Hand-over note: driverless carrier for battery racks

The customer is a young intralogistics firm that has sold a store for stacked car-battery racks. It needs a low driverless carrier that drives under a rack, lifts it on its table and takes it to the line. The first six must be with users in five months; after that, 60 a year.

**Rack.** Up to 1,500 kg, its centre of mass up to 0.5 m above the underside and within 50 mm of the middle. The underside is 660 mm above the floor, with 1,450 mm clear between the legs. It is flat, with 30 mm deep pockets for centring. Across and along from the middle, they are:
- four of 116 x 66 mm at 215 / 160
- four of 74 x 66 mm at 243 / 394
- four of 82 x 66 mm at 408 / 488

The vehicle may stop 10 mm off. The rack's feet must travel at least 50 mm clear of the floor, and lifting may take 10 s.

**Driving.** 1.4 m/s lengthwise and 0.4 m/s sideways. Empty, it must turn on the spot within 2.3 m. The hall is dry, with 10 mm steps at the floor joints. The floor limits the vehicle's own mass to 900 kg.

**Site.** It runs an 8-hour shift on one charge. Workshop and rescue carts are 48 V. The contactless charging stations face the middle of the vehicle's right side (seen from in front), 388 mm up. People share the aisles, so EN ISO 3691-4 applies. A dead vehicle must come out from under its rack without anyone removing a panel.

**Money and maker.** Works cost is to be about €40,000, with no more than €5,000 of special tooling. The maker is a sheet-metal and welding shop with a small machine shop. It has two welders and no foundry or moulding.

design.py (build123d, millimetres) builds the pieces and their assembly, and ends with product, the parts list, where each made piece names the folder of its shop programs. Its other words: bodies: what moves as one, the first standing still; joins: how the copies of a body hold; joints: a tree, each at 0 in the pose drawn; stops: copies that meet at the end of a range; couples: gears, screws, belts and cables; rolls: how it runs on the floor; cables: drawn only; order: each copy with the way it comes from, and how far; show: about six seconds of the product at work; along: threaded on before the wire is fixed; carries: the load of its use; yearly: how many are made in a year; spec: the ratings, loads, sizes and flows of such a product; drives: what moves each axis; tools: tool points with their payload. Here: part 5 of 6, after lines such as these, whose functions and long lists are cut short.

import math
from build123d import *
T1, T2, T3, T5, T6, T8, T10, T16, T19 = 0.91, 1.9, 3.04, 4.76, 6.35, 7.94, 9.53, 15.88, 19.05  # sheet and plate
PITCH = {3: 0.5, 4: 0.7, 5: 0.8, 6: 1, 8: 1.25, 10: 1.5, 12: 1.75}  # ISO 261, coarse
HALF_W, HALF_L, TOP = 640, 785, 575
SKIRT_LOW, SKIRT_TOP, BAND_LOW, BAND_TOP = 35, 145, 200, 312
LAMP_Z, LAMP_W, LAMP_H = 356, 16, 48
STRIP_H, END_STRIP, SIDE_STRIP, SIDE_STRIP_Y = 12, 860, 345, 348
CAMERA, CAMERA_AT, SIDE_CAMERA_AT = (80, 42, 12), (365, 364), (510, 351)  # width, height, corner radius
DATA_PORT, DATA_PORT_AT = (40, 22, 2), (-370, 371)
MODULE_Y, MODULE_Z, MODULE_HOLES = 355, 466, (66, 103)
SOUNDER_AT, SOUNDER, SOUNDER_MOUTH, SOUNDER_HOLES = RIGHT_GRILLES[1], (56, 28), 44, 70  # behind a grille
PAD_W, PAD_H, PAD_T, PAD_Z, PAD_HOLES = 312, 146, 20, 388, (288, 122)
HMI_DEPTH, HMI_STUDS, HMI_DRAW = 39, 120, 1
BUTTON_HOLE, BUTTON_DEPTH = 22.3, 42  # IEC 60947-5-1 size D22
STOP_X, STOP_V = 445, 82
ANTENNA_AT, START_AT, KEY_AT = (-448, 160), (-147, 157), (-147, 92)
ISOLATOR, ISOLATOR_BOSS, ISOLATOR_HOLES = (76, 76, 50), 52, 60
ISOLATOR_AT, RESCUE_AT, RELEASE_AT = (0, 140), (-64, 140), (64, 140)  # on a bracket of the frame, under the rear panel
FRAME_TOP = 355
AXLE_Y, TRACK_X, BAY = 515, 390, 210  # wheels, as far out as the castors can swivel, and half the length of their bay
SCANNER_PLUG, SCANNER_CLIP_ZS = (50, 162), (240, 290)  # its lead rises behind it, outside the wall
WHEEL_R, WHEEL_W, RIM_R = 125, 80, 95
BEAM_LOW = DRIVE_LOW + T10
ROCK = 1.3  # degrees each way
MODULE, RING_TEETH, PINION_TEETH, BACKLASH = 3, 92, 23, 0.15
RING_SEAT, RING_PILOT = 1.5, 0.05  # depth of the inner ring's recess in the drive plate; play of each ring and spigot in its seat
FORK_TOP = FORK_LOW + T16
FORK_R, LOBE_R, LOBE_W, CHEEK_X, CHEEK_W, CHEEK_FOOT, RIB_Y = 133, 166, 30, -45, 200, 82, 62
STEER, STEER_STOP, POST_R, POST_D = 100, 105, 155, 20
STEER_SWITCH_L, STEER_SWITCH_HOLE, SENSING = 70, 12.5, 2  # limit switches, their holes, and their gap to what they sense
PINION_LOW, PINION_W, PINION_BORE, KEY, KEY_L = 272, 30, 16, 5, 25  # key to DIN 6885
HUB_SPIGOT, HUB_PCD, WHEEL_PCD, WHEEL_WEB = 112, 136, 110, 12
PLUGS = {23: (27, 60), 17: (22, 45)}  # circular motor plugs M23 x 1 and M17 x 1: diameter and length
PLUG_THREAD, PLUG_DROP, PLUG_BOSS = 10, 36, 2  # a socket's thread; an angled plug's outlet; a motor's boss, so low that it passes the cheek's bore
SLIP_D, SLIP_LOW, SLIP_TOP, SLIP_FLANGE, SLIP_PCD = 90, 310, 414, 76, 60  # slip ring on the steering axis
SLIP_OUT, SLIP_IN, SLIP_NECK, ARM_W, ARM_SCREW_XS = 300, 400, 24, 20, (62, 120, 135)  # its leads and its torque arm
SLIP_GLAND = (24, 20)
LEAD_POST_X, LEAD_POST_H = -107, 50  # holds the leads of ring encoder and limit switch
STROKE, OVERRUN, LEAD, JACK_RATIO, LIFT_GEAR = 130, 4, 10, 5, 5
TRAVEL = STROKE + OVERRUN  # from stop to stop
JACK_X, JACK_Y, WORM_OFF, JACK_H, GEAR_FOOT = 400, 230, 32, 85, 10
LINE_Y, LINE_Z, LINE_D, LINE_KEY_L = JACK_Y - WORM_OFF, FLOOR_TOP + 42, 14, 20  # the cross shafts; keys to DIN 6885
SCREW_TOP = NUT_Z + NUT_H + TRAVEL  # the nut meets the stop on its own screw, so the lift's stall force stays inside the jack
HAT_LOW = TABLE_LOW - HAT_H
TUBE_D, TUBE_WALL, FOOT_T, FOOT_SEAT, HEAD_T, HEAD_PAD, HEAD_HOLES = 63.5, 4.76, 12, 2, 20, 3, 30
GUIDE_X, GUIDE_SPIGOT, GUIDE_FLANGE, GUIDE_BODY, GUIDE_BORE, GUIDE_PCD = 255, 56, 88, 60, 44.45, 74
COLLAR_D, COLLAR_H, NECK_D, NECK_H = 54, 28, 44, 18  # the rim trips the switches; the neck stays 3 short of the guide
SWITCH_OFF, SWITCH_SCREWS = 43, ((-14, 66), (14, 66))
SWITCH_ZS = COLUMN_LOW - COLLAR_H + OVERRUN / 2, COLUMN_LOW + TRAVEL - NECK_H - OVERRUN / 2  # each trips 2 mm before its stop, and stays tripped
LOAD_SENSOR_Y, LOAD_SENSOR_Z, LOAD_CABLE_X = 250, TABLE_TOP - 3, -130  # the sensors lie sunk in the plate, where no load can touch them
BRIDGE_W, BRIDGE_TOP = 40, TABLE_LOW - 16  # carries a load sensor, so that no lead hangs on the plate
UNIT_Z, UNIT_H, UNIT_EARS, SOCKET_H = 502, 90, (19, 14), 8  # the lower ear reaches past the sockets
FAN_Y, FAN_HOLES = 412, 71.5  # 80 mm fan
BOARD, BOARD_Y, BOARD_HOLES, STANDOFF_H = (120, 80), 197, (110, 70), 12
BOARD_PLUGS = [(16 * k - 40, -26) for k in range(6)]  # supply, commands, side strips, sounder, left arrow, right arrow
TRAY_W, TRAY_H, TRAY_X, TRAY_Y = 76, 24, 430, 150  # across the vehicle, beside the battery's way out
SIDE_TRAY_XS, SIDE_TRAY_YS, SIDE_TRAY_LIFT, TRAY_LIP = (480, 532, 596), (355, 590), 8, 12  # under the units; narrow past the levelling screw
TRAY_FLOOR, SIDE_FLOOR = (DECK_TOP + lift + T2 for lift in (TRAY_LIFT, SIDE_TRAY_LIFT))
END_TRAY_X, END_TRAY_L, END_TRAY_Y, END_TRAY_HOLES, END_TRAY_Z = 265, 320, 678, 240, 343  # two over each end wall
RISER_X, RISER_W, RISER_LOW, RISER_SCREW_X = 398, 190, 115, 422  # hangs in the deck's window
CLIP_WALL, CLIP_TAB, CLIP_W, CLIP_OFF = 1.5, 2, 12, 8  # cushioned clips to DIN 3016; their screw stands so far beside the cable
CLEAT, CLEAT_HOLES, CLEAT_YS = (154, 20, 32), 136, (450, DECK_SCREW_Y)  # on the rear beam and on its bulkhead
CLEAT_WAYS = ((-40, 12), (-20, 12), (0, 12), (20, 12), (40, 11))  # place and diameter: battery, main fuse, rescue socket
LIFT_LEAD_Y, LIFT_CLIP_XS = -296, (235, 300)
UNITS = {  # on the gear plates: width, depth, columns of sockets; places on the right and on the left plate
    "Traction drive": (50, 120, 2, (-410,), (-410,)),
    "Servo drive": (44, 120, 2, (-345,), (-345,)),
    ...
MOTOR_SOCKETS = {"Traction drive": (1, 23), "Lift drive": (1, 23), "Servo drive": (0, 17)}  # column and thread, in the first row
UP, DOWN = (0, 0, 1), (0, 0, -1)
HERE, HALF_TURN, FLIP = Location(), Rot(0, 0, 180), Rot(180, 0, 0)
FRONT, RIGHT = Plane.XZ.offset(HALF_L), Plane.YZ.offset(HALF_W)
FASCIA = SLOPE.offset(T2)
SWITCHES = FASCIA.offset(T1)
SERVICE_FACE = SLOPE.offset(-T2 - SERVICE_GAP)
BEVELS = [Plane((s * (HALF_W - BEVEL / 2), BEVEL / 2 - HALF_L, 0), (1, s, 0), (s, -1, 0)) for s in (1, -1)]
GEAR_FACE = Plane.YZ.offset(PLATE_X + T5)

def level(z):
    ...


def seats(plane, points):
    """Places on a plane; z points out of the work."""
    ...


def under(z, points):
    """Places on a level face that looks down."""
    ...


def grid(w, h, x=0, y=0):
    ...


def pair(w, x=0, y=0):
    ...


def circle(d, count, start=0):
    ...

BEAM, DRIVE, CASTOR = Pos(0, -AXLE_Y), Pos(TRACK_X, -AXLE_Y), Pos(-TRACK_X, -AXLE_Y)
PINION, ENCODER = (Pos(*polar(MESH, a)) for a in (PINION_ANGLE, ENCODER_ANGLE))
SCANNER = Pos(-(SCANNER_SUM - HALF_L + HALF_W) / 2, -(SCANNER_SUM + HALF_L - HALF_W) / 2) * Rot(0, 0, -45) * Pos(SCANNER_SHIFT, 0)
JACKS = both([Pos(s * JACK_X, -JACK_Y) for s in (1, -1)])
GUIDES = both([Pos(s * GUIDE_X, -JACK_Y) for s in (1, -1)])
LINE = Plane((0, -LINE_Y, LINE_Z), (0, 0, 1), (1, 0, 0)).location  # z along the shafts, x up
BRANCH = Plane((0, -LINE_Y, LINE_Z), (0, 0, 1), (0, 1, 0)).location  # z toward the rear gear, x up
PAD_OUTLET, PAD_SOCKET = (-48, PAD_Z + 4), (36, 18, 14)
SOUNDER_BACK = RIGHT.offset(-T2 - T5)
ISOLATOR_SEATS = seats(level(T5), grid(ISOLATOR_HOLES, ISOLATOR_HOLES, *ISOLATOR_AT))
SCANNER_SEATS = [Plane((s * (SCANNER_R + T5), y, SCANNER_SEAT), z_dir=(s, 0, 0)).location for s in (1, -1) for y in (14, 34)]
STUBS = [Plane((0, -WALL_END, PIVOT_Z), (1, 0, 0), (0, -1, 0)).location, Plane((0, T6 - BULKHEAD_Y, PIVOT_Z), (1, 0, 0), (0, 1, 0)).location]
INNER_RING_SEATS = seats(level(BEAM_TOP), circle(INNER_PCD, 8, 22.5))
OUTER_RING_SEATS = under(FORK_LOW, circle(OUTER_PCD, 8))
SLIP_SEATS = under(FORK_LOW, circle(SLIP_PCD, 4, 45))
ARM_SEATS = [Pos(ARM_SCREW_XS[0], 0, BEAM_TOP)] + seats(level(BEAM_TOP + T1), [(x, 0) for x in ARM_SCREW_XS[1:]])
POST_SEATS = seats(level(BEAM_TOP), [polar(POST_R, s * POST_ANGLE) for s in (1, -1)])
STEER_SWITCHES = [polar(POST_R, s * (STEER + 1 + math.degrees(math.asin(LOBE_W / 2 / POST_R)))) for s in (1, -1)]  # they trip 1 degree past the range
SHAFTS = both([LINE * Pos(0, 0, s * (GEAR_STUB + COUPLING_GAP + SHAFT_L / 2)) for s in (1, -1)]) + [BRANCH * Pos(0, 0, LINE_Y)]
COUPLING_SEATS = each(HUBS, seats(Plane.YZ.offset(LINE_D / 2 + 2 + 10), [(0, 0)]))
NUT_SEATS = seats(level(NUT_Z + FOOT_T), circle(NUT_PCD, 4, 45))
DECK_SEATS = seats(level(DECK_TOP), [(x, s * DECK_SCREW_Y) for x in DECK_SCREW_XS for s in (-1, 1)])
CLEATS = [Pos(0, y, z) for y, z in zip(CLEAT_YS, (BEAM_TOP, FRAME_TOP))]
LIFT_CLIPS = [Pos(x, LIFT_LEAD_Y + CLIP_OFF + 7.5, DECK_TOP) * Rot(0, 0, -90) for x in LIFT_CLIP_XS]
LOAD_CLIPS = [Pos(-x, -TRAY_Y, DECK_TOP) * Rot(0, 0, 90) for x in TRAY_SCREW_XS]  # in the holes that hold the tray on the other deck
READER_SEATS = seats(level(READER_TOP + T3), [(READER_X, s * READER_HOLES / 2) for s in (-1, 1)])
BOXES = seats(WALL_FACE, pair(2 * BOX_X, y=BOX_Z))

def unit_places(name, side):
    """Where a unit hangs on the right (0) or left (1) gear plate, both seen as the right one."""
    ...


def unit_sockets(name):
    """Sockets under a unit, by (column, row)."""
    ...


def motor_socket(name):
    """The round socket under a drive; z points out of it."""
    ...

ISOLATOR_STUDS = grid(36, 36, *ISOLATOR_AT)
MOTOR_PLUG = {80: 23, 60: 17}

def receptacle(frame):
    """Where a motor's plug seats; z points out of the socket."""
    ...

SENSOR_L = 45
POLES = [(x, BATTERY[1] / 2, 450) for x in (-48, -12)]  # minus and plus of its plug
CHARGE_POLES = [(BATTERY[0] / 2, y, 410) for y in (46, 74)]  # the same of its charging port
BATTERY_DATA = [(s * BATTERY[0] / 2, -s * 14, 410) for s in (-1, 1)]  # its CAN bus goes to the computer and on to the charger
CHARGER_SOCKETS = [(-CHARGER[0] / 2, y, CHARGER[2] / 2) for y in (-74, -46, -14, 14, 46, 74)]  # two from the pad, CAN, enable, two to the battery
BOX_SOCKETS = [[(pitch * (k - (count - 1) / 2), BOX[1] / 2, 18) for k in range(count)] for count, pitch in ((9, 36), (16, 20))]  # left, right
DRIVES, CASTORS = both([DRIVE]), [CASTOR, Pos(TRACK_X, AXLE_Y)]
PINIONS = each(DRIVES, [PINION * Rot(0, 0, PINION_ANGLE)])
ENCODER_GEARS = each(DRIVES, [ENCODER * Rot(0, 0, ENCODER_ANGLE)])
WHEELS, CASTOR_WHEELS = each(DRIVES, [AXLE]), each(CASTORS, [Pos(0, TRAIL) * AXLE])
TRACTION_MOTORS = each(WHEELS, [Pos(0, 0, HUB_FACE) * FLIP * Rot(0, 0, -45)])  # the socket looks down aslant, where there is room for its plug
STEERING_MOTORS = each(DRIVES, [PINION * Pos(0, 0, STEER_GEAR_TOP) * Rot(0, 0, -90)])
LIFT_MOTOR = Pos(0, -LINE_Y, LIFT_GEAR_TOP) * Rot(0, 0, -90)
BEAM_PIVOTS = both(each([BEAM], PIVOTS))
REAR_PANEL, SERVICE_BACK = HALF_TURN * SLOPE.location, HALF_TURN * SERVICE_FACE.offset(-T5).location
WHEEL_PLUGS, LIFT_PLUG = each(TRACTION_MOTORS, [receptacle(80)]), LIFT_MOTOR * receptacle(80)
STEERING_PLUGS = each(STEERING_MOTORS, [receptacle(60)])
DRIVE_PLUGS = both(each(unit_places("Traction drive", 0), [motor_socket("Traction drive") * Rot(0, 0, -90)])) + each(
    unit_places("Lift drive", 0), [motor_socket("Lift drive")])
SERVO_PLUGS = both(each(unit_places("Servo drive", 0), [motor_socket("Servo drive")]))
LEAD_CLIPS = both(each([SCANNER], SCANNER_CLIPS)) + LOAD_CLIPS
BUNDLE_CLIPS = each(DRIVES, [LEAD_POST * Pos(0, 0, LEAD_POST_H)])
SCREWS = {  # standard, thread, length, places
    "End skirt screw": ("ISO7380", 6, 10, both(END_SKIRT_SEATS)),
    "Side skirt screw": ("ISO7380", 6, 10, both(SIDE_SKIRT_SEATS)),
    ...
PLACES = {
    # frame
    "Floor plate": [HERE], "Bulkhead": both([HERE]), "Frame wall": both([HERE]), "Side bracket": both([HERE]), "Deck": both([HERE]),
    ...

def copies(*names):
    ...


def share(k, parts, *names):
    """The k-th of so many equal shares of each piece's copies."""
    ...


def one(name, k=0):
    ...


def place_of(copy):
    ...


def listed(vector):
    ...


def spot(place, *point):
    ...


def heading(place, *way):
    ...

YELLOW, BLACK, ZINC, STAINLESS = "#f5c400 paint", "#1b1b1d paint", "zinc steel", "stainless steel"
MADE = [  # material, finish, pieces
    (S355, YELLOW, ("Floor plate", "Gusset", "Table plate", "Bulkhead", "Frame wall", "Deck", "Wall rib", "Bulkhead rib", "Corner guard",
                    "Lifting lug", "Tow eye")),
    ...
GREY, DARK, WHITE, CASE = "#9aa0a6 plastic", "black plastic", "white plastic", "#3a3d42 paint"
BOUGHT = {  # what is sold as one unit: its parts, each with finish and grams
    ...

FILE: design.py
    "servo controller 48 V 30 A, 75 A peak, 24 V logic, safe motion over FSoE (STO, SS1, SLS), brake output with release input": {"Traction drive": (CASE, 800)},
    "servo controller 48 V 12 A, 30 A peak, 24 V logic, safe motion over FSoE (STO, SS1, safe position)": {"Servo drive": (CASE, 600)},
    "servo controller 48 V 30 A, 60 A peak, 24 V logic, STO over FSoE, brake output": {"Lift drive": (CASE, 800)},
    "power distribution block 48 V 160 A, two poles, fused ways": {"Bus block": (GREY, 500)},
    "safety contactor 48 V 150 A with precharge, coil 24 V": {"Contactor": (DARK, 550)},
    "bolt-in fuse block 48 V 125 A, with branches fused at 30 A and 10 A": {"Main fuse": ("#b02020 plastic", 600)},
    "inductive charger electronics 48 V 60 A, with CAN and enable input": {"Charger": ("aluminium", 3200)},
    "DC converter 48 V to 24 V 300 W with remote on input": {"Converter": ("aluminium", 800)},
    "safety controller with FSoE master, 24 V 8 W": {"Safety controller": ("#e8c010 plastic", 650)},
    "fused terminal block 24 V": {"Terminal block": (GREY, 300)},
    "navigation computer 24 V 30 W": {"Computer": ("aluminium", 1100)},
    "Ethernet switch with power over Ethernet, 24 V 4 W": {"Network switch": (CASE, 350)},
    "WLAN radio 24 V 5 W": {"Radio": (CASE, 300)},
}
PAINTED = {"End cover screw": YELLOW, "Side cover screw": YELLOW, "Module screw": YELLOW, "Table screw": YELLOW, "Brow screw": YELLOW,
           "Wedge screw": "blackened steel"}


def tapped(places, m, start, end, pitch=None, male=False):
    return [{"male": male, "d": m, "pitch": pitch or PITCH[m], "from": spot(p, 0, 0, -start), "to": spot(p, 0, 0, -end)} for p in places]


THREADS = {
    "Slewing inner": tapped(INNER_RING_SEATS, 8, 2 * T10 - RING_SEAT, 2 * T10 + 20),
    "Slewing gear": tapped(OUTER_RING_SEATS, 8, T16, T16 + 20),
    "Hub spindle": tapped(under(CHEEK_X, circle(HUB_PCD, 8, 22.5)), 8, 0, 14),
    "Hub drum": tapped(seats(level(WHEEL_W / 2 - WHEEL_WEB), circle(WHEEL_PCD, 6)), 10, 0, 14),
    "Steering output": tapped(under(PINION_LOW, [(0, 0)]), 5, 0.5, 14),
    "Ball nut": tapped(NUT_SEATS, 6, FOOT_T, FOOT_T + 14),
    "Coupling": tapped(COUPLING_SEATS, 5, -1, 9.7),
    "Jack screw": tapped([Pos(0, 0, SCREW_TOP)], 12, 0, 24),
    "Slip rotor": tapped(SLIP_SEATS, 5, T19, T19 + 10),
    "Slip stator": tapped(ARM_SEATS[:1], 5, 0, 12),
    "Isolator": tapped(ISOLATOR_SEATS, 4, T5, T5 + 10),
    **{name: tapped([HERE], 10, 0, T10, male=True) for name in ("Rocker buffer", "Rest pad")},
    **{name: tapped([HERE], 12, 0, SENSOR_L - 9, 1, male=True) for name in ("Proximity switch", "Load sensor")},
    "Tag reader": tapped(READER_SEATS, 5, T3, T3 + 10),
    "Lead post": tapped([HERE], 5, 0, 8, male=True) + tapped([Pos(0, 0, LEAD_POST_H)], 5, 0, 10),
    **{name: tapped([FLIP], m, 0, PLUG_THREAD + 2, 1) for name, m in (("Lift plug", 23), ("Angled plug", 23), ("Steering plug", 17), ("Servo plug", 17))},
    **{name: tapped([motor_socket(name) * FLIP], m, 0, PLUG_THREAD, 1, male=True) for name, (_, m) in MOTOR_SOCKETS.items()},
    **{f"{name} stator": tapped([receptacle(frame) * FLIP], MOTOR_PLUG[frame], 0, PLUG_THREAD, 1, male=True)
       for name, frame in (("Traction", 80), ("Lift", 80), ("Steering", 60))},
    "Steering switch": tapped([HERE], 12, 0, STEER_SWITCH_L - 9, 1, male=True),
    **{name: tapped([FLIP], 12, 0, 4, 1) for name in ("Sensor nut", "Steering switch nut")},
    "Ring nut": tapped([FLIP], 22, 0, 6, 1.5),
    "Standoff": tapped([HERE], 3, 0, 5, male=True) + tapped([Pos(0, 0, STANDOFF_H)], 3, 0, 7),
    "Sensor bridge": tapped([Pos(0, -LOAD_SENSOR_Y, BRIDGE_TOP)], 12, 0, T5, 1),
    "Switch bracket": tapped(seats(Plane.XZ.offset(-SWITCH_OFF), [(0, z) for z in SWITCH_ZS]), 12, 0, T5, 1),
    "Scanner": tapped(SCANNER_SEATS, 5, T5, T5 + 9),
    "Touch panel": tapped(under(-HMI_DEPTH, pair(HMI_STUDS)), 4, 0, 10),
    **{name: tapped(seats(level(-T2), grid(*MODULE_HOLES)), 4, 0, 10) for name in ("Direction lamp", "Battery gauge")},
    **{name: tapped([HERE], 22, 0, 16, 1.5, male=True) for name in (
        "Stop collar", "Antenna", "Start button", "Reset button", "Selector", "Pilot lamp", "Beacon", "Service socket", "Rescue socket", "Brake release")},
}
pieces = {name: {"folder": name.lower().replace(" ", "_"), "material": material, "finish": finish} for material, finish, names in MADE for name in names}
pieces |= {name: {"bought": unit, "finish": finish, "grams": grams} for unit, parts in BOUGHT.items() for name, (finish, grams) in parts.items()}
pieces |= {name: {"bought": f"{standard} M{m}x{length}", "finish": PAINTED.get(name, ZINC)} for name, (standard, m, length, _) in SCREWS.items()}
NUTS = {"Lamp bar nut": "ISO10511 M4", "Castor nut": "ISO7040 M12", "Fascia nut": "CLINCH M4", "Pad nut": "CLINCH M4", "Bumper nut": "CLINCH M5",
        "Levelling nut": "ISO4032 M12", "Plate corner nut": "ISO10511 M3"}
pieces |= {name: {"bought": standard, "finish": ZINC} for name, standard in NUTS.items()}
for name, threads in THREADS.items():
    pieces[name]["threads"] = threads
for name in ("Rocker buffer", "Down stop", "Column mount", "Cable bush", "Short edge guard", "Long edge guard"):
    pieces[name]["material"] = "rubber"

# ---------------------------------------------------------------- bodies and joints
ENDS = ("front", "rear")
BEAM_PIECES = ("Axle beam", "Slewing inner", "Inner ring screw", "Stop post", "Post screw", "Steering gear case",
               "Steering stator", "Steering feedback", "Steering gear screw", "Ring encoder", "Encoder screw", "Castor plate", "Castor screw",
               "Castor nut", "Steering switch", "Steering switch nut", "Pivot housing", "Pivot keeper", "Pivot ring", "Housing screw",
               "Slip stator", "Torque arm", "Torque arm screw", "Drive plate", "Drive plate screw", "Steering plug", "Lead post", "Bundle clip")
BEAM_CLIP_SCREWS = copies("Clip screw")[-2:]
TURNING = {
    "fork": ("Slewing gear", "Outer ring screw", "Fork plate", "Fork cheek", "Fork rib", "Slip rotor", "Slip ring screw", "Hub spindle",
             "Hub screw", "Traction stator", "Traction brake", "Traction encoder"),
    "wheel": ("Hub drum", "Wheel centre", "Wheel tyre", "Wheel screw"),
    "traction rotor": ("Traction rotor",),
    "pinion": ("Steering output", "Key", "Pinion", "Pinion washer", "Pinion screw"),
    "steering rotor": ("Steering rotor",),
    "encoder": ("Encoder shaft", "Encoder gear", "Encoder set screw"),
    "castor": ("Castor fork",),
    "castor wheel": ("Castor wheel", "Castor tyre"),
}
TABLE_TOP_PIECES = ("Table plate", "Long seat", "Short seat", "Long wedge", "Short wedge", "Corner block", "Long wear strip", "Short wear strip",
                    "Table screw", "Wedge sleeve", "Wedge screw", "Block screw", "Wear strip screw")
SHAFT_PIECES = ("Cross shaft", "Coupling", "Coupling screw", "Line key")
bodies = {
    "frame": ["Floor plate-1"],
    "rocker": share(0, 2, *BEAM_PIECES) + BEAM_CLIP_SCREWS[:1],
    "table": copies(*TABLE_TOP_PIECES, "Table beam", "Side apron", "End apron", "Ball nut", "Ball nut screw", "Lift foot", "Lift tube", "Lift head",
                    "Head pad", "Head sleeve", "Head screw", "Guide column", "Column screw", "Column collar", "Collar screw",
                    "Head washer", "Column mount", "Mount sleeve", "Mount washer", "Sensor bridge", "Load sensor", "Cable bush")
    + share(1, 2, "Sensor nut"),
    **{f"{end} {body}": share(k, 2, *names) for k, end in enumerate(ENDS) for body, names in TURNING.items()},
    **{f"jack {j + 1}": share(j, 4, "Jack screw", "Screw stop", "Stop screw") for j in range(4)},
    **{f"{end} lift shaft": [output, *share(k, 2, "Jack worm"), *share(2 * k, 5, *SHAFT_PIECES), *share(2 * k + 1, 5, *SHAFT_PIECES)]
       for k, (end, output) in enumerate(zip(ENDS, copies("Lift output", "Bevel output")))},
    "middle lift shaft": copies("Lift branch", "Bevel input") + share(4, 5, *SHAFT_PIECES),
    "lift rotor": ["Lift rotor-1"],
}
for k, end in enumerate(ENDS):
    bodies[f"{end} fork"].append(one("Angled plug", k))
SKIRTS = copies("End skirt", "Rear skirt")


def hinge(name, on, place, z=0, moves=None, **more):
    return {"name": name, "type": "hinge", "on": on, "moves": moves or name, "at": spot(place, 0, 0, z), "axis": heading(place, *UP), **more}


joints = [
    hinge("rocker", "frame", STUBS[0], -BAY, range=[-ROCK, ROCK], holds_by="load"),  # follows an uneven floor
    {"name": "lift", "type": "slide", "on": "frame", "moves": "table", "at": spot(GUIDES[0], 0, 0, FRAME_TOP), "axis": list(UP), "range": [0, TRAVEL]},
    *[hinge(f"jack {j + 1}", "frame", JACKS[j], LINE_Z) for j in range(4)],
    hinge("front lift shaft", "frame", LINE), hinge("rear lift shaft", "frame", HALF_TURN * LINE), hinge("middle lift shaft", "frame", BRANCH, LINE_Y),
    hinge("lift rotor", "frame", LIFT_MOTOR, 50),
]


def geared(follows, drive, ratio, *between):
    """A stage inside a bought unit."""
    return {"follows": follows, "drive": drive, "ratio": ratio, "between": list(between), "unit": True}


# one motor turns all four jacks, through an H of keyed shafts; the four nuts are bolted to the one table
couples = [
    geared("jack 1", "lift", -360 / LEAD, "Jack screw-1", "Ball nut-1"),
    geared("front lift shaft", "jack 1", JACK_RATIO, "Jack worm-1", "Jack screw-1"),
    geared("lift rotor", "front lift shaft", LIFT_GEAR, "Lift rotor-1", "Lift output-1"),
    geared("middle lift shaft", "front lift shaft", 1, "Lift branch-1", "Lift output-1"),
    geared("rear lift shaft", "middle lift shaft", 1, "Bevel output-1", "Bevel input-1"),
    *[geared(f"jack {j + 1}", f"{ENDS[j // 2]} lift shaft", 1 / JACK_RATIO, one("Jack screw", j), one("Jack worm", j)) for j in (1, 2, 3)],
]
drives = []
for k, end in enumerate(ENDS):
    beam = ("rocker", "frame")[k]
    joints += [
        hinge(f"{end} steer", beam, DRIVES[k], FORK_TOP + 15, f"{end} fork", range=[-STEER, STEER]),
        hinge(f"{end} wheel", f"{end} fork", WHEELS[k]),
        hinge(f"{end} traction rotor", f"{end} fork", TRACTION_MOTORS[k], 50),
        hinge(f"{end} pinion", beam, PINIONS[k], BEAM_LOW),
        hinge(f"{end} steering rotor", beam, STEERING_MOTORS[k], 40),
        hinge(f"{end} encoder", beam, ENCODER_GEARS[k], BEAM_LOW),
        hinge(f"{end} castor", beam, CASTORS[k], BEAM_LOW - 25),
        hinge(f"{end} castor wheel", f"{end} castor", CASTOR_WHEELS[k]),
    ]
    couples += [
        {"follows": f"{end} pinion", "drive": f"{end} steer", "ratio": -RING_TEETH / PINION_TEETH, "between": [one("Pinion", k), one("Slewing gear", k)]},
        {"follows": f"{end} encoder", "drive": f"{end} steer", "ratio": -RING_TEETH / PINION_TEETH, "between": [one("Encoder gear", k), one("Slewing gear", k)]},
        {"follows": f"{end} steering rotor", "drive": f"{end} pinion", "ratio": 30, "between": [one("Steering rotor", k), one("Steering output", k)], "unit": True},
        {"follows": f"{end} traction rotor", "drive": f"{end} wheel", "ratio": 25, "between": [one("Traction rotor", k), one("Hub drum", k)], "unit": True},
    ]
    drives += [
        {"joint": f"{end} wheel", "by": [one("Traction stator", k), one("Traction rotor", k)], "rated": 72, "peak": 200, "speed": 733, "brake": True},
        # 1.27 Nm x 30 x 4 x 0.8
        {"joint": f"{end} steer", "by": [one("Steering stator", k), one("Steering rotor", k)], "rated": 120, "peak": 300, "speed": 60},
    ]
# 3.2 Nm x 25 x 0.52 on a lead of 10 mm; table and load weigh 16.1 kN, wherever the load stands
# the drive's current limit holds the motor to its rated torque, so that a jammed jack can't overload a coupling
drives.append({"joint": "lift", "by": ["Lift stator-1", "Lift rotor-1"], "rated": 26000, "peak": 26000, "speed": 20, "brake": True})

# ---------------------------------------------------------------- joins: MAG welds, stitched along the long seams and ground flush on the covers; lamps and windows sit on their own tape
# Threads that take a part across two welded pieces (decks, covers, band, skirt, table plate) are drilled and tapped in one jig after welding.
joins = [["Pad carrier-1", "Right cover-1", "weld"], ["Camera-3", "Right cover-1", "glue"], ["Frame wall-1", "Frame wall-2", "weld"],
         ["Touch glass-1", "Touch panel-1", "glue"], ["Handle-1", "Right cover-1", "glue"], ["Handle-2", "Left cover-1", "glue"]]
for k in range(2):
    joins += [[copy, one("Frame wall", k), "weld"] for copy in ["Floor plate-1", *share(k, 2, "Bulkhead", "Gusset", "Upper bracket", "Lower bracket"), *copies("Side bracket")]]
    joins += [[copy, one("Frame wall", k), "weld"] for copy in share(k, 2, "Wall rib", "Corner guard", "Tow eye")]
    joins += [[one("Sensor bridge", k), one("Table beam", k), "weld"]]
    joins += [[copy, one("Bulkhead", k), "weld"] for copy in ["Floor plate-1", *share(k, 2, "Gusset", "Bulkhead rib")]]
    joins += [[copy, "Floor plate-1", "weld"] for copy in share(k, 2, "Bulkhead rib")]
    joins += [[copy, one("Fork plate", k), "weld"] for copy in share(k, 2, "Fork cheek", "Fork rib")]
    joins += [[copy, one("Fork cheek", k), "weld"] for copy in share(k, 2, "Fork rib")]
    joins += [[copy, one("Side apron", k), "weld"] for copy in copies("Table beam", "End apron")]
    joins += [[copy, one("End cover", k), "weld"] for copy in share(k, 2, "Cheek", "Right cap", "Left cap")]
    joins += [[one("Skirt ledge", k), SKIRTS[k], "weld"]]
    joins += [[one(name, k), one("End cover", k), "glue"] for name in ("Camera", "Data port")]
    joins += [[copy, one("End band", k), "glue"] for copy in share(k, 2, "End strip", "Corner lamp")]
    joins += [[copy, one(("Right cover", "Left cover")[k]), "weld"] for copy in share(k, 2, "Cover hook")]
    joins += [[copy, host, "press"] for name, host in (("Fascia nut", one("End cover", k)), ("Bumper nut", SKIRTS[k])) for copy in share(k, 2, name)]
    joins += [[one("Cable bush", k), one("Table beam", k), "press"]]
joins += [[copy, "Pad carrier-1", "press"] for copy in copies("Pad nut")]
for j in range(4):
    joins += [[one("Lifting lug", j), one("Upper bracket", j), "weld"]]
    joins += [[one(name, j), one("Lift tube", j), "weld"] for name in ("Lift foot", "Lift head")]
    joins += [[copy, one("Guide housing", j), "press"] for copy in share(j, 4, "Guide bush")]
    joins += [[one("Down stop", j), one("Guide housing", j), "glue"], [one("Side strip", j), one("Side band", j), "glue"]]


# ---------------------------------------------------------------- order of assembly
def bring(names, way=UP, travel=400):
    return {"put": [names] if isinstance(names, str) else list(names), "from": list(way), "travel": travel}


def singly(names, way=UP, travel=400):
    return [bring(name, way, travel) for name in names]


def along(names, travel=None, sign=1):
    """Copies that come in along their own z; those that point the same way share a step."""
    ways = {}
    for name in names:
        ways.setdefault(tuple(heading(place_of(name), 0, 0, sign)), []).append(name)
    length = travel or SCREWS[names[0].rsplit("-", 1)[0]][2] + 4
    return [bring(group, way, length) for way, group in ways.items()]


def lowered(steps):
    """The same steps for copies that are first lowered into the frame."""
    return [{"put": s["put"], "path": [[v * s["travel"] for v in s["from"]], [0, 0, 700]]} for s in steps]


def group(name, first, *steps):
    return {"group": name, "steps": [{"put": [first] if isinstance(first, str) else first}, *steps]}


def turned(k, x, y, z=0):
    """A direction at the front or right, or the same at the rear or left."""
    return (-x, -y, z) if k else (x, y, z)


order = [group(
    "frame", "Floor plate-1", bring(copies("Bulkhead")), *[bring(share(k, 2, "Bulkhead rib"), turned(k, 0, 1), 100) for k in range(2)],
    *[bring(one("Frame wall", k), turned(k, 0, -1), 800) for k in range(2)], bring(copies("Wall rib")), bring(copies("Corner guard")),
    bring(copies("Gusset")), bring(copies("Upper bracket")), bring(copies("Lifting lug")), bring(copies("Lower bracket"), DOWN),
    *[bring(one("Side bracket", k), turned(k, 1, 0), 100) for k in range(2)],
    *[bring(share(k, 2, "Tow eye"), turned(k, 0, -1), 100) for k in range(2)]), {"put": ["@frame"]},
    bring(copies("Rocker buffer", "Rest pad"))]
for k, end in enumerate(ENDS):
    of = lambda *names: share(k, 2, *names)
    out, axle = turned(k, 0, -1), turned(k, 1, 0)
    order += [
        group(f"{end} scanner", of("Scanner", "Scanner hood", "Scanner display"), bring(of("Scanner bracket"), turned(k, 1, 1), 120), *along(of("Scanner screw"))),
        bring(f"@{end} scanner", turned(k, -1, -1), 250), *lowered(along(of("Scanner wall screw"), 110)),
        *along(share(k, 3, "Lead clip"), 30), *along(share(k, 5, "Clip screw")),
        bring(of("End network box", "Junction box"), out, 100), *along(of("Box screw")),
        group(f"{end} fork weldment", of("Fork plate"), bring(of("Fork cheek"), DOWN), bring(of("Fork rib"), DOWN)),
        group(f"{end} drive unit", f"@{end} fork weldment",  # the slip ring's plug passes the window before the slewing ring narrows it
              bring(of("Slip rotor", "Slip stator")), *along(of("Slip ring screw")),
              bring(of("Slewing inner", "Slewing gear")), *along(of("Outer ring screw")),
              bring(of("Hub spindle", "Hub drum", "Traction stator", "Traction brake", "Traction encoder", "Traction rotor"), axle), *along(of("Hub screw")),
              bring(of("Wheel centre", "Wheel tyre"), axle), *along(of("Wheel screw")), *along([one("Angled plug", k)], 30)),
        group(f"{end} steering motor", of("Steering gear case", "Steering output", "Steering stator", "Steering feedback", "Steering rotor"),
              bring(of("Key"), heading(PINIONS[k], 1, 0, 0), 60)),
        group(f"{end} beam", of("Axle beam"), *along(of("Pivot housing"), 60, -1),
              *[bring([one("Pivot ring", j), one("Pivot ball", j)], heading(BEAM_PIVOTS[j], *DOWN), 60) for j in (2 * k, 2 * k + 1)],
              *along(of("Pivot keeper"), 60, -1), *along(of("Housing screw")),
              bring(of("Drive plate"), DOWN), *along(of("Drive plate screw")),
              bring(f"@{end} drive unit", DOWN), *along(of("Inner ring screw")), bring(of("Torque arm")), *along(of("Torque arm screw")),
              bring(of("Stop post"), DOWN), *along(of("Post screw")),
              *along(of("Steering switch"), 70, -1), *along(of("Steering switch nut"), 40),
              bring(f"@{end} steering motor"), *along(of("Steering gear screw")),
              bring(of("Pinion"), DOWN, 60), bring(of("Pinion washer"), DOWN, 40), *along(of("Pinion screw")),
              bring(of("Ring encoder", "Encoder shaft")), *along(of("Encoder screw")), bring(of("Encoder gear"), DOWN, 60), *along(of("Encoder set screw")),
              *along(of("Steering plug"), 20), bring(of("Lead post")), bring(of("Bundle clip")), *along([BEAM_CLIP_SCREWS[k]]),
              bring(of("Castor plate", "Castor fork", "Castor wheel", "Castor tyre"), DOWN), *along(of("Castor screw")), *along(of("Castor nut"), 40)),
        bring(f"@{end} beam", UP, 600), *lowered(along(of("Thrust pin", "Stub pin"), 90) + along(of("Stub screw"), 70)),
        *[{"put": of(name), "path": [list(turned(k, 0, -50)), [0, 0, -300]]} for name in ("Thrust washer", "Thrust screw")],
    ]
order += [bring(copies("Levelling sleeve"), UP, 60), bring(copies("Levelling nut"), UP, 60), *along(copies("Rear beam screw")),
          bring(copies("Cleat")), *along(copies("Cleat screw"))]
for j in range(5):
    keys = share(j, 5, "Line key")
    order.append(group(f"shaft {j + 1}", one("Cross shaft", j), bring(keys[1:3], UP, 30),
                       *[bring(one("Coupling", 2 * j + n), heading(SHAFTS[j], 0, 0, 2 * n - 1), 40) for n in range(2)]))
GEAR_KEYS, WORM_KEYS = ([one("Line key", 4 * j + 3 * ((j + outer) % 2)) for j in range(4)] for outer in range(2))
order += [
    group("lift gear", copies("Lift gear case", "Lift output", "Lift branch", "Lift stator", "Lift brake", "Lift encoder", "Lift rotor"),
          bring([*GEAR_KEYS[:2], "Line key-17"], UP, 30)),
    group("bevel gear", copies("Bevel case", "Bevel output", "Bevel input"), bring([*GEAR_KEYS[2:], "Line key-20"], UP, 30)),
    group("lift spine", "@lift gear", bring("@shaft 5", (0, 1, 0), 60), bring("@bevel gear", (0, 1, 0), 60), *along(share(4, 5, "Coupling screw"))),
    bring("@lift spine", UP, 600), *along(copies("Lift gear screw"), 600),
]
for j in range(4):
    k, side, jack = j // 2, 1 - 2 * (j % 2), lambda *names: share(j, 4, *names)
    order += [
        group(f"lift tube {j + 1}", one("Lift tube", j), bring(jack("Lift foot"), DOWN), bring(jack("Lift head"))),
        group(f"jack {j + 1}", jack("Jack case", "Jack worm", "Jack screw", "Ball nut"), bring(jack("Screw stop")), *along(jack("Stop screw")),
              bring(f"@lift tube {j + 1}"), *along(jack("Ball nut screw")), bring(WORM_KEYS[j], UP, 30), bring(f"@shaft {j + 1}", turned(k, -side, 0), 60)),
        {"put": [f"@jack {j + 1}"], "path": [list(turned(k, 30 * side, 0)), list(turned(k, 0, 60)), [0, 0, 600]]},
        {"put": jack("Jack bolt")[:2], "path": [[0, 0, 150], list(turned(k, 0, 10)), [0, 0, 500]]},
        *along(jack("Jack bolt")[2:], 600), *along(share(j, 5, "Coupling screw"), 600),
    ]
order += [*lowered(along(copies("Lift plug"), 20)),
          group("tag reader", "Tag reader-1", bring("Reader bracket-1"), *along(copies("Reader screw"))),
          bring("@tag reader"), bring("Gyro-1"), *along(copies("Sensor screw"), 600),
          bring(copies("Charger")), *along(copies("Charger screw"), 600),
          group("left deck", "Deck-2", bring("Switch bracket-1", DOWN), *along(copies("Switch bracket screw")),
                *along(copies("Proximity switch"), 60, -1), *along(share(0, 2, "Sensor nut"), 40)),
          bring(["Deck-1"]), bring("@left deck"), *along(copies("Deck screw"))]
for j in range(4):
    guide = lambda *names: share(j, 4, *names)
    order += [group(f"guide {j + 1}", guide("Guide housing"), *along(guide("Guide bush"), 60, -1), bring(guide("Guide column")),
                    bring(guide("Column collar"), DOWN), *along(guide("Collar screw"))), bring(f"@guide {j + 1}")]
order += [*along(copies("Guide screw")), bring(copies("Down stop")),
          bring(copies("Tray spacer", "Side tray spacer", "Riser", "Motor cable clip") + share(2, 3, "Lead clip")), bring(copies("Cable tray", "Side tray")),
          *along(copies("Tray screw")), *along(copies("Side tray screw")), *along(copies("Riser screw")), *along(copies("Clip screw")[4:8]),
          bring(copies("End tray")), *along(copies("End tray screw")),
          group("isolator", "Isolator bracket-1", bring(copies("Isolator", "Isolator handle"), (0, -1, -1), 100), *along(copies("Isolator screw")),
                *along(copies("Rescue socket", "Brake release"), 100), *along(copies("Ring nut")[-3:-1], 60)),
          bring("@isolator"), *along(copies("Isolator bracket screw"))]
for k, plate in enumerate(("Power plate", "Control plate")):
    here = lambda *names: [c for c in copies(*names) if (place_of(c).position.X < 0) == k]
    board = [*along(copies("Standoff"), 30), *along(copies("Lamp board"), 60), *along(copies("Board screw"))] * k
    plugs = [{"put": [plug], "path": [[0, 0, -PLUG_THREAD - 1], list(turned(k, 150, 0))]} for plug in here("Angled plug", "Servo plug")
             if plug not in copies("Angled plug")[:2]]
    order += [group(plate.lower(), one(plate), *along(here("Short edge guard", "Long edge guard"), 20),
                    *along(here(*UNITS, "Fan"), 150), *along(here("Unit screw"), 150), *along(here("Fan screw")), *board, *plugs),
              bring("@" + plate.lower()), *along(here("Gear plate screw"))]
order += [
    bring(copies("Head pad")), bring(copies("Column mount")[::2]),
    *[group(f"{end} table beam", one("Table beam", k), bring(one("Sensor bridge", k))) for k, end in enumerate(ENDS)],
    group("table frame", "Side apron-1", *[bring(f"@{end} table beam", (-1, 0, 0), 100) for end in ENDS], bring(copies("End apron"), (-1, 0, 0), 100),
          bring("Side apron-2", (-1, 0, 0), 100)),
    bring("@table frame"), *along(copies("Head sleeve"), 30), *along(copies("Head washer"), 30), *along(copies("Head screw")),
    bring(copies("Column mount")[1::2]), bring(copies("Mount sleeve")), bring(copies("Mount washer")), *along(copies("Column screw")),
    *along(copies("Cable bush"), 20), *along(copies("Load sensor"), 60), *along(share(1, 2, "Sensor nut"), 40),
    # to change the battery, the plate is hoisted by its eye bolts with strips and wedges on it, and then the battery by its own
    bring(copies("Battery"), UP, 700), *along(copies("Battery screw"), 700),
    bring("Table plate-1"), *along(copies("Table screw")),
    bring(copies("Long seat", "Short seat", "Long wear strip", "Short wear strip", "Corner block")), bring(copies("Long wedge", "Short wedge")),
    *along(copies("Wedge sleeve"), 40), *along(copies("Wedge screw")), *along(copies("Block screw")), *along(copies("Wear strip screw")),
]
FASCIAS = (("Screen fascia-1", "Middle fascia-1", "Switch fascia-1"), ("Rear fascia-1", "Isolator fascia-1", "Rear fascia-2"))
for k, end in enumerate(ENDS):
    of = lambda *names: share(k, 2, *names)
    out, normal = turned(k, 0, -1), turned(k, 0, -1, 1)
    panel = [] if k else [
        bring(copies("Switch plate", "Key plate"), normal, 100), *along(copies("Plate corner screw")), *along(copies("Plate corner nut"), 30),
        bring(copies("Antenna", "Start button", "Selector", "Reset button", "Pilot lamp", "Beacon", "Lamp bar"), normal, 100),
        *along(copies("Ring nut")[4:-3], 60), *along(copies("Lamp bar screw")), *along(copies("Switch plate screw")), *along(copies("Lamp bar nut"), 30),
        bring(copies("Touch panel", "Touch glass"), normal, 100), *along(copies("Panel clamp"), 60, -1), *along(copies("Panel clamp screw"))]
    order += [
        group(f"{end} skirt", SKIRTS[k], bring(of("Skirt ledge")), *along(of("Bumper nut"), 20)),
        bring(f"@{end} skirt", out), *along(of("End skirt screw")),
        *along(of("Bumper"), 60), *along(of("Bumper sleeve"), 30), *along(of("Bumper screw")),
        group(f"{end} band", of("End band"), *along(of("End strip"), 60, -1), *along(of("Corner lamp"), 60, -1)),
        bring(f"@{end} band", out), *along(of("End band screw")),
        group(f"{end} cover weldment", of("End cover"), bring(of("Cheek"), out, 200), bring(of("Right cap", "Left cap"))),
        group(f"{end} cover", f"@{end} cover weldment", *along(of("Fascia nut"), 20), *along([one("Camera", k), one("Data port", k)], 60, -1),
              *singly(FASCIAS[k], normal, 100), *along(of("Fascia screw")), *along(of("Brow screw")),
              *[bring([one("Stop collar", j), one("Stop mushroom", j)], normal, 100) for j in (2 * k, 2 * k + 1)],
              *along(copies("Ring nut")[2 * k:2 * k + 2], 60), *panel),
        bring(f"@{end} cover"), *along(of("End cover screw")),
    ]
for k in range(2):
    of, out = lambda *names: share(k, 2, *names), turned(k, 1, 0)
    order += [*singly(of("Right skirt", "Left skirt"), out), *along(of("Side skirt screw")), *along(of("Skirt foot screw"))]
    for j in (2 * k, 2 * k + 1):
        order += [group(f"side band {j + 1}", one("Side band", j), *along([one("Side strip", j)], 60, -1)), bring(f"@side band {j + 1}", out)]
    order += along(of("Side band screw"))
order += [
    group("right cover weldment", "Right cover-1", bring("Pad carrier-1", (-1, 0, 0), 100), bring(share(0, 2, "Cover hook"), DOWN, 60)),
    group("left cover weldment", "Left cover-1", bring(share(1, 2, "Cover hook"), DOWN, 60)),
    group("right cover", "@right cover weldment", *along(copies("Pad nut"), 20),
          *along(["Handle-1", "Camera-3", "Direction lamp-1"], 60, -1), bring("Sounder plate-1", (-1, 0, 0), 60),
          *along(share(0, 2, "Module screw")), *along(copies("Sounder"), 60, -1), *along(copies("Sounder screw")),
          *along(copies("Charging pad"), 60), *along(copies("Pad screw"))),
    group("left cover", "@left cover weldment", *along(["Handle-2", "Battery gauge-1", "Direction lamp-2"], 60, -1), *along(share(1, 2, "Module screw")),
          *along(copies("Service socket"), 60), *along(copies("Ring nut")[-1:], 60)),
    bring("@right cover", (1, 0, 0)), bring("@left cover", (-1, 0, 0)), *along(copies("Side cover screw")),
]

# ---------------------------------------------------------------- cables, all
# 48 V rail: battery, 120 Ah -> lockable two-pole isolator, on a bracket of the frame -> 125 A fuse -> two safety contactors in series -> right bus block,
#   all in single cores of 35 mm2 (d 12, 150 A), held by two cleats. Travel takes 84 A at most; the lift runs only at a standstill.
#   The left bus block (42 A, 105 peak) hangs on a 63 A way by two cores of 25 mm2 (d 10, 120 A).
#   Traction and lift drives (30 A, 75 and 60 peak) hang on 35 A ways by 2 x 6 mm2 (d 13), steering drives (12 A, 30 peak) on 16 A ways by 2 x 2.5 (d 9).
#   One hybrid cable from each drive carries phases, brake and encoder: 4 x 4 mm2 (d 15, plugs M23) for traction and lift, 4 x 1.5 (d 11, M17) for steering.
#   The traction cable ends on each side of a slip ring, so no lead flexes in steering.
# Charging: pad -> charger -> the battery's own fused port, 60 A, each pole a core of 25 mm2; so the charger can't feed past the isolator.
#   Over CAN the battery management sets the current from the cells' temperature, and ends the charge at 95 %.
#   The charger runs only while the safety controller holds its enable input: a stop button or the isolator takes that away.
# 24 V rail: the 10 A branch -> converter, 12.5 A, which the key switch turns on and off -> right and left terminal block -> the logic of all five drives,
#   safety controller, computer, switch, radio, lamp board, fans, and one trunk to each end's network box, which feeds scanner, camera, data port,
#   touch panel and junction box.
# Recovery, with every cover on: the isolator is turned off, and a 48 V battery cart feeds the 30 A branch through the rescue socket by 2 x 4 mm2 (d 11).
#   That is enough to work the lift (26 A), and then to steer and creep away. If the controls are dead too, the brake release opens both wheel brakes
#   from the drives' 24 V, and the vehicle is towed by the two eyes in the rear skirt.
# Field bus with FSoE: computer -> safety controller -> the left drives and the right drives, from one to the next. On it the safety controller reads
#   both wheels' safety encoders and both ring encoders, which it compares with the steering motors' own; from these it switches the scanners' fields
#   and limits the speed. The fields are always those of the full load, and sideways the limit is always 0.5 m/s: no stop depends on a load being seen.
# Stops: a scanner trip is a monitored ramp on the motors, 1 m/s2 lengthwise and 0.5 sideways, which the battery takes back (it is charged to 95 %);
#   the brakes close at standstill and the drives stay alive. The four stop buttons are wired in two channels through the junction boxes: the same ramp,
#   then safe torque off, and both contactors drop. Only a fault or a loss of power stops the vehicle on its spring brakes.
#   Lift switches and load sensors are inputs of the safety controller, steering switches of their drive.
# Data: each end has its own network switch, with a port for each device and one trunk to the main switch, which also powers the side camera.
#   Gyro, tag reader and battery management go to the computer, which passes the state of charge to the gauge by CAN; the antenna goes to the radio.
# Signals: each lamp and button of an end has its own port on that end's junction box. The lamp board, commanded by the computer, switches
#   the four side strips (12 W), the sounder, the left arrow and the right arrow (2 W each).
# The harness is tied into the trays and up the risers. Every lead to a cover ends in a plug and has slack: an end cover lifts 110, clear of its tongues,
#   and the right cover comes 120 out, before the plugs are pulled.
POWER, SIGNAL, DATA, LIGHT = "#e2670f rubber", "black rubber", "#2f8f4a rubber", "#8b8f94 rubber"
PLUS, MINUS = "#c01818 rubber", "#1c3f9c rubber"
LAY, LAYER, RUN = 3, 8, 45  # over a tray's floor, clear of its screw heads; from one layer to the next; the length in which a cable settles
CORNER_IN, CORNER_OUT = END_TRAY_X + END_TRAY_L / 2 + 15, SIDE_TRAY_YS[1] + 20  # from an end tray to a side tray
MAIN_Z, LOOP_LOW = TRAY_FLOOR + 18, 260  # the main cores lie over the others; the foot of the load sensors' loops


def route(k, d, finish, *moves, bend=4):
    """A cable with rounded corners, at the front or right (k = 0) or turned half round (k = 1).
    A move is a point, a dict of the coordinates that change, or the body that carries what follows; bend: the radius, in diameters."""
    body, corners = "frame", []
    for move in moves:
        if isinstance(move, str):
            body = move
        else:
            point = [move.get(axis, was) for axis, was in zip("xyz", corners[-1][1])] if isinstance(move, dict) else move
            corners.append((body, Vector(*point)))
    legs = [b - a for (_, a), (_, b) in zip(corners, corners[1:])]
    tangents = [0, *(math.tan(math.radians(a.get_angle(b)) / 2) for a, b in zip(legs, legs[1:])), 0]
    room = [leg.length / (a + b + 1e-9) for leg, a, b in zip(legs, tangents, tangents[1:])]
    through = [(*corners[0], legs[0])]
    for j, (body, corner) in enumerate(corners[1:-1]):
        back = tangents[j + 1] * min(bend * d, room[j], room[j + 1])
        through += [(body, corner - legs[j].normalized() * back, legs[j]), (body, corner + legs[j + 1].normalized() * back, legs[j + 1])]
    through.append((*corners[-1], legs[-1]))
    through = [p for p, q in zip(through, through[1:] + [None]) if not q or (q[1] - p[1]).length > 0.5]
    return {"d": d, "finish": finish, "through": [[body, listed(turned(k, *p)), listed(turned(k, *way.normalized()))] for body, p, way in through]}


def socket(name, column, row, side=1, n=0):
    """A socket under a unit, with its gear plate seen as the right one."""
    u, v, out = unit_sockets(name)[column, row]
    return spot(unit_places(name, side if UNITS[name][3 + side] else 1 - side)[n], u, v - SOCKET_H, out)

def rising(end, z):
    """The last moves of a cable that runs at height z and rises into a socket."""
    return (end[0], end[1], z), end


def beside(point, x):
    """For one of two leads that share a socket."""
    return point[0] + x, *point[1:]


def loop(k, d, finish, a, b, z):
    """A short lead between neighbours."""
    return route(k, d, finish, a, {"z": z}, *rising(b, z))


def height(floor, d, layer):
    return floor + LAY + d / 2 + LAYER * layer


def first(start, d):
    """A cable starts with the moves given, or drops from a socket."""
    return [start, (*start[:2], start[2] - 4 * d)] if isinstance(start[0], (int, float)) else list(start)


def settle(start, d, lane, y):
    """From its start down into a lane of the side tray, toward y. A lane is a place across the tray, and a layer."""
    moves = first(start, d)
    return [*moves, (lane[0], moves[-1][1] + math.copysign(RUN, y - moves[-1][1]), height(SIDE_FLOOR, d, lane[1]))]


def laid(k, d, finish, a, b, lane):
    """Along a side tray."""
    return route(k, d, finish, *settle(a, d, lane, first(b, d)[-1][1]), *settle(b, d, lane, first(a, d)[-1][1])[::-1])


def turn_in(k, start, d, lane, cross):
    """Along a side tray, and up to where it turns in through the window to a lane of the cross tray."""
    y = cross[0] * (1 - 2 * k)
    *moves, low = settle(start, d, lane, y)
    way = y - moves[-1][1]
    lying = [low, (low[0], y - math.copysign(1.5 * RUN, way), low[2])][:int(abs(way) // (2 * RUN))]
    return [turned(k, *p) for p in (*moves, *lying, (low[0], y, height(TRAY_FLOOR, d, cross[1])))]


def across(d, finish, a, b, right_lane, cross, left_lane):
    """From the right side tray through the cross tray to the left one."""
    return route(0, d, finish, *turn_in(0, a, d, right_lane, cross), *turn_in(1, b, d, left_lane, cross)[::-1])


def port(right, n, z=SIDE_FLOOR + 22):
    """The first moves of a cable that rises from an end's network box (0) or junction box (1)."""
    u, v, out = BOX_SOCKETS[right][n]
    x, y, low = spot(BOXES[right], u, v + SOCKET_H, out)
    return (x, y, low), (x, y, z)


def shelve(start, d, lane, x):
    """From its start down into a lane of the end trays, toward x."""
    along = min(max(start[-1][0] + math.copysign(RUN, x - start[-1][0]), -CORNER_IN), CORNER_IN)
    return [*start, (along, -lane[0], height(SIDE_FLOOR, d, lane[1]))]


def end_lead(k, d, finish, a, b, lane):
    """Along the end trays."""
    return route(k, d, finish, *shelve(a, d, lane, b[-1][0]), *shelve(b, d, lane, a[-1][0])[::-1])


def trunk(k, side, d, finish, a, b, end_lane, lane):
    """From the front or rear (k) round the corner into the right or left side tray."""
    s = 1 if k == side else -1
    moves = shelve(a, d, end_lane, s * HALF_W)
    target = [turned(k != side, *p) for p in settle(b, d, lane, -s * HALF_L)[::-1]]
    return route(k, d, finish, *moves, {"x": s * CORNER_IN}, (s * lane[0], -CORNER_OUT, target[0][2]), *target)


def behind(plane, at, depth, run=25):
    """The first moves of a cable that leaves the back of a device."""
    return spot(plane.location, *at, -depth), spot(plane.location, *at, -depth - run)


def lifted(start, z):
    """The same first moves, and then up or down to z."""
    return *start, (*start[-1][:2], z)


def board_plug(n, x, z=430):
    plug = spot(GEAR_FACE.location, BOARD_Y + BOARD_PLUGS[n][0], UNIT_Z + BOARD_PLUGS[n][1], STANDOFF_H + 1.6)
    return lifted((plug, (x, *plug[1:])), z)


def riser(d, y, low, high):
    """The moves up a riser's face."""
    return [(RISER_X - 1.5 - d / 2, y, z) for z in (low, high)]


def from_floor(d, start, y, z):
    """From the frame's bay up the riser and out through the window."""
    return *start, *riser(d, y, start[-1][2], z), (SIDE_TRAY_XS[0], y, z)


def cleated(start, way):
    """From the back of the isolator's bracket through both cleats."""
    (_, y, z), x = start, CLEAT_WAYS[way][0]
    near, far = (spot(cleat, x, 0, CLEAT[2] / 2) for cleat in CLEATS)
    return (start, {"y": y - 20, "z": z - 20}, (x, y - z + near[2], near[2]), {"y": near[1] - RUN}, (x, far[1] + RUN, far[2]))


def outlet(plug, m, angled=False):
    """Where the cable leaves a motor plug."""
    return spot(plug, PLUGS[m][1], 0, PLUG_DROP) if angled else spot(plug, 0, 0, PLUGS[m][1])


def in_clip(clip, d, off=0):
    """The middle of a clip; off: sideways, for one of two leads."""
    return spot(clip, CLIP_OFF + d / 2 + off, 0, d / 2 + CLIP_WALL)


terminal, safety = (lambda c, r: socket("Terminal block", c, r)), (lambda c, r: socket("Safety controller", c, r))
wheel_drive, steer_drive, lift_drive = (lambda c, r, name=name: socket(name, c, r) for name in ("Traction drive", "Servo drive", "Lift drive"))
right = lambda name, c, r, n=0: socket(name, c, r, 0, n)
module = lambda y, z=425: behind(RIGHT, (y, z), T2 + 14, 22)
button = lambda plane, at, run=25: behind(plane, at, BUTTON_DEPTH, run)
strip = lambda y: lifted(behind(RIGHT, (y, BAND_TOP - STRIP_H), T2 + 12, 20), 395)
traction, wheel_plug = outlet(WHEEL_PLUGS[0], 23, True), outlet(DRIVE_PLUGS[0], 23, True)
steering, servo_plug = outlet(STEERING_PLUGS[0], 17), outlet(SERVO_PLUGS[0], 17, True)
lift, lift_plug = outlet(LIFT_PLUG, 23), outlet(DRIVE_PLUGS[2], 23, True)
near_switch, far_switch = (spot(DRIVE, *at, FORK_TOP + SENSING + STEER_SWITCH_L) for at in STEER_SWITCHES)
bundled = lambda off: [(x, y + RUN * s, z) for x, y, z in [in_clip(BUNDLE_CLIPS[0], 9, off)] for s in (-1, 1)]
scanner_clips = [in_clip(clip, 5) for clip in LEAD_CLIPS[:2]]
cables = []
for k, end in enumerate(ENDS):
    beam = ("rocker", "frame")[k]
    cables += [
        # motors: from the plug beside the traction motor, over its back and up through the fork plate; from the slip ring in a bight to the drive
        route(k, 15, POWER, f"{end} fork", traction, {"y": traction[1] + 14, "z": traction[2] + 14}, {"z": 186}, {"y": -AXLE_Y, "z": 200},
              spot(DRIVE, -52, 0, SLIP_OUT), spot(DRIVE, -SLIP_NECK, 0, SLIP_OUT), bend=3.1),
        route(k, 15, POWER, beam, spot(DRIVE, 0, -SLIP_D / 2 - SLIP_GLAND[1], SLIP_IN), {"y": -630}, "frame", {"x": wheel_plug[0], "z": wheel_plug[2]}, wheel_plug),
        route(k, 11, POWER, beam, steering, {"x": steering[0] + 38}, "frame", {"y": servo_plug[1], "z": servo_plug[2]}, servo_plug),
        route(k, 5, DATA, beam, spot(DRIVE * ENCODER, 0, 0, BEAM_LOW + 44), {"z": bundled(0)[0][2]}, *bundled(-2), {"x": 310, "y": -390, "z": 392},
              "frame", {"x": 480, "y": -350}, *rising(steer_drive(0, 1), 400)),
        route(k, 4, SIGNAL, beam, far_switch, {"z": bundled(0)[0][2]}, *bundled(2.5), {"x": 320, "y": -395, "z": 392},
              "frame", {"x": 450}, *rising(beside(steer_drive(1, 0), 4), 420)),
        route(k, 4, SIGNAL, beam, near_switch, {"z": 384}, "frame", *rising(beside(steer_drive(1, 0), -4), 420)),
        loop(k, 13, POWER, socket("Bus block", 1, 3), wheel_drive(1, 3), 408),
        loop(k, 9, POWER, socket("Bus block", 1, 2), steer_drive(0, 2), 416),
        # the drives' 24 V logic and field bus, looped on from one to the next
        laid(k, 6, SIGNAL, terminal(1, 0), wheel_drive(1, 1), (516, 0)),
        loop(k, 5, SIGNAL, wheel_drive(0, 1), steer_drive(1, 1), 430), loop(k, 5, DATA, steer_drive(1, 2), wheel_drive(0, 2), 430),
        # the end: stops, lamps, camera, data port and scanner
        end_lead(k, 5, SIGNAL, button(FASCIA, (-STOP_X, STOP_V)), port(1, 8), (708, 0)),
        end_lead(k, 5, SIGNAL, button(FASCIA, (STOP_X, STOP_V)), port(1, 11), (684, 0)),
        end_lead(k, 4, LIGHT, lifted(behind(BEVELS[0], (0, LAMP_Z), T2 + 10), 380), port(1, 15), (730, 2)),
        end_lead(k, 4, LIGHT, lifted(behind(BEVELS[1], (0, LAMP_Z), T2 + 10), 380), port(1, 10), (706, 2)),
        route(k, 4, LIGHT, *lifted(behind(FRONT, (20, BAND_TOP - STRIP_H), T2 + 12, 16), 350), *port(1, 0, 350)[::-1]),
        end_lead(k, 5, DATA, behind(FRONT, (CAMERA_AT[0] - 30, CAMERA_AT[1] + 14), T2 + 20, 20), port(0, 3), (722, 0)),
        end_lead(k, 4, DATA, behind(FRONT, (DATA_PORT_AT[0] - 10, DATA_PORT_AT[1] + 10), T2 + 16, 30), port(0, 5), (730, 0)),
        route(k, 5, DATA, spot(SCANNER, 0, *SCANNER_PLUG), {"z": 180}, (*scanner_clips[0][:2], 220), {"z": 335}, {"x": -480, "y": port(0, 0)[0][1]}, {"x": -415},
              {"z": 370}, *port(0, 0, 370)[::-1]),
        *[route(k, d, finish, *port(0, a, z), *port(1, b, z)[::-1]) for d, finish, a, b, z in ((6, DATA, 8, 1, 358), (8, SIGNAL, 7, 2, 368))],
        # the flank: light strips and the fan
        laid(k, 4, LIGHT, strip(-490), terminal(3, 3), (486, 1)),
        route(k, 4, LIGHT, *strip(490)[:2], {"z": 415}, *rising(terminal(0, 3), 415)),
        loop(k, 3, LIGHT, spot(GEAR_FACE.location, FAN_Y, UNIT_Z - 40, 20), terminal(0, 0), 430),
    ]

charger = [spot(PLACES["Charger"][0], x - SOCKET_H, y, z) for x, y, z in CHARGER_SOCKETS]
studs = [spot(SERVICE_BACK, *at, -ISOLATOR[2] - SOCKET_H) for at in ISOLATOR_STUDS]  # lower left and right, upper right and left
rescue = spot(SERVICE_BACK, *RESCUE_AT, T5 - BUTTON_DEPTH)
release_lead = lambda x: [beside(p, x) for p in behind(SERVICE_FACE, RELEASE_AT, BUTTON_DEPTH)]
into_tray = {"y": 252}, {"y": 226, "z": MAIN_Z}
lift_clips, load_clips = [in_clip(clip, 15) for clip in LIFT_CLIPS], [turned(1, *in_clip(clip, 5)) for clip in LOAD_CLIPS]
limit = lambda z: [(GUIDE_X, COLLAR_D / 2 + SENSING + SENSOR_L - JACK_Y + run, z) for run in (0, RUN)]
load_lead = ("table", (0, LOAD_SENSOR_Y, LOAD_SENSOR_Z - SENSOR_L), {"z": HAT_LOW + 20.5}, {"x": -LOAD_CABLE_X, "y": JACK_Y}, {"z": HAT_LOW + 5}, {"z": 440},
             "frame", {"z": LOOP_LOW}, {"x": 175, "y": 205})
cables += [
    # 48 V
    *[route(0, 12, finish, *cleated(studs[n], way), {"y": 240}, {"x": x, "y": 205, "z": z}, (x, y + SOCKET_H, z), bend=3.1)
      for n, way, finish, (x, y, z) in zip((3, 0), (0, 1), (MINUS, PLUS), POLES)],
    *[route(0, 12, finish, *cleated(studs[n], way), *into_tray, {"y": end[1]}, *rising(end, MAIN_Z), bend=3.1)
      for n, way, finish, end in ((2, 2, MINUS, right("Main fuse", 1, 0)), (1, 3, PLUS, right("Main fuse", 0, 0)))],
    route(0, 11, POWER, *cleated(rescue, 4), *into_tray, {"y": TRAY_Y + 27}, {"x": 505}, *rising(right("Main fuse", 0, 2), MAIN_Z), bend=3.1),
    loop(0, 12, PLUS, right("Main fuse", 1, 1), right("Contactor", 0, 1, 1), 412),
    loop(0, 12, PLUS, right("Contactor", 0, 2, 1), right("Contactor", 0, 2), 412),
    loop(0, 12, PLUS, right("Contactor", 0, 1), right("Bus block", 0, 1), 412),
    loop(0, 12, MINUS, right("Main fuse", 1, 3), right("Bus block", 0, 3), height(SIDE_FLOOR, 12, 0)),
    *[route(0, 10, finish, *turn_in(0, right("Bus block", 0, row), 10, (x, 0), (y, 0)), {"x": -340}, {"x": -TRAY_X + 10, "z": 406}, *rising(turned(1, *end), 406))
      for finish, row, x, y, end in ((PLUS, 0, 506, 119.5, socket("Bus block", 0, 1)), (MINUS, 2, 548, 130, socket("Bus block", 1, 0)))],
    loop(0, 13, POWER, right("Bus block", 1, 1), lift_drive(1, 1), 408),
    route(0, 15, POWER, lift, {"x": lift[0] + 48}, {"z": lift_clips[0][2]}, {"y": LIFT_LEAD_Y}, {"x": lift_clips[1][0] + 30}, (lift_plug[0] - 30, *lift_plug[1:]), lift_plug),
    # charging: the pad's two leads hang in a bight; the battery's two, CAN and enable rise straight
    *[route(0, 10, POWER, charger[n], *riser(10, charger[n][1], charger[n][2], 250), {"x": RISER_X - 90}, {"y": y, "z": PAD_OUTLET[1]},
            spot(RIGHT.location, y, PAD_OUTLET[1], -PAD_T - PAD_SOCKET[2]), bend=3.1) for n, y in ((0, PAD_OUTLET[0] - 9), (1, PAD_OUTLET[0] + 9))],
    *[route(0, d, finish, charger[n], *riser(d, y, charger[n][2], z), (x + SOCKET_H, y, z))
      for d, finish, n, (x, y, z) in ((10, MINUS, 4, CHARGE_POLES[0]), (10, PLUS, 5, CHARGE_POLES[1]), (5, DATA, 2, BATTERY_DATA[1]))],
    across(5, SIGNAL, from_floor(5, charger[3:4], charger[3][1], 400), safety(3, 0), (564, 1), (182, 0), (508, 0)),
    # 24 V
    loop(0, 7, SIGNAL, right("Main fuse", 0, 3), right("Converter", 0, 3), 426),
    loop(0, 7, SIGNAL, right("Converter", 0, 1), terminal(2, 1), 426),
    loop(0, 5, SIGNAL, steer_drive(1, 3), lift_drive(0, 3), 422),
    trunk(0, 0, 4, SIGNAL, button(SWITCHES, KEY_AT), right("Converter", 0, 2), (702, 0), (528, 0)),
    trunk(1, 0, 4, SIGNAL, release_lead(-4), wheel_drive(1, 2), (684, 0), (524, 0)),
    trunk(1, 1, 4, SIGNAL, release_lead(4), wheel_drive(1, 2), (698, 0), (518, 0)),
    across(8, SIGNAL, terminal(3, 0), terminal(3, 0), (550, 0), (139, 0), (548, 0)),
    laid(1, 5, SIGNAL, terminal(3, 1), socket("Radio", 0, 1), (486, 0)),
    laid(1, 5, SIGNAL, terminal(2, 1), socket("Network switch", 0, 1), (552, 1)),
    laid(1, 5, SIGNAL, terminal(1, 1), socket("Computer", 0, 1), (566, 0)),
    laid(1, 5, SIGNAL, terminal(0, 1), safety(0, 1), (492, 0)),
    route(1, 5, SIGNAL, *board_plug(0, 500, 420), *rising(terminal(3, 2), 420)),
    # three trunks from each end: stop circuit and network to the left bay, 24 V from the nearer terminal block
    trunk(0, 1, 9, SIGNAL, port(1, 3), safety(0, 3), (686, 0), (502, 0)),
    trunk(1, 1, 9, SIGNAL, port(1, 3), safety(3, 3), (690, 2), (494, 0)),
    trunk(0, 1, 7, DATA, port(0, 1), socket("Network switch", 1, 2), (716, 0), (506, 1)),
    trunk(1, 1, 7, DATA, port(0, 1), socket("Network switch", 0, 2), (698, 1), (528, 0)),
    trunk(0, 1, 8, SIGNAL, port(0, 2), terminal(0, 2), (716, 1), (526, 1)),
    trunk(1, 0, 8, SIGNAL, port(0, 2), terminal(0, 2), (716, 0), (520, 1)),
    # the lamp board's lines: side strips by a switched rail of both terminal blocks, left arrow, sounder, right arrow
    route(1, 5, LIGHT, *board_plug(2, 530, 410), *rising(terminal(2, 2), 410)),
    across(5, LIGHT, terminal(2, 0), terminal(2, 0), (496, 0), (172, 0), (538, 0)),
    laid(1, 4, LIGHT, board_plug(4, 540), module(-MODULE_Y), (572, 0)),
    across(4, LIGHT, [spot(SOUNDER_BACK.location, SOUNDER_AT[0], SOUNDER_AT[1] - SOUNDER[0] / 2 - low, -20) for low in (0, 18)], board_plug(3, 500),
           (490, 0), (153, 0), (452, 0)),
    across(4, LIGHT, module(MODULE_Y), board_plug(5, 500), (490, 0), (157, 0), (474, 0)),
    # earth strap across the rocker's bearings
    route(0, 5, "#8fb52a rubber", "rocker", spot(DRIVE * POST_SEATS[0], 0, 0, 10), {"z": 386}, "frame", *rising(spot(DECK_SEATS[2], 0, 0, 6), 386)),
    # stop circuit and field bus
    across(5, SIGNAL, lifted([right("Contactor", 0, 0)], 394), safety(0, 0), (496, 0), (162, 0), (504, 0)),
    across(5, SIGNAL, right("Contactor", 0, 0, 1), safety(1, 2), (536, 0), (177, 0), (554, 0)),
    across(5, DATA, lift_drive(0, 2), safety(3, 1), (520, 1), (167, 0), (496, 0)),
    loop(0, 5, DATA, lift_drive(1, 3), steer_drive(0, 3), 432),
    laid(1, 5, DATA, safety(3, 2), steer_drive(0, 3), (546, 0)),
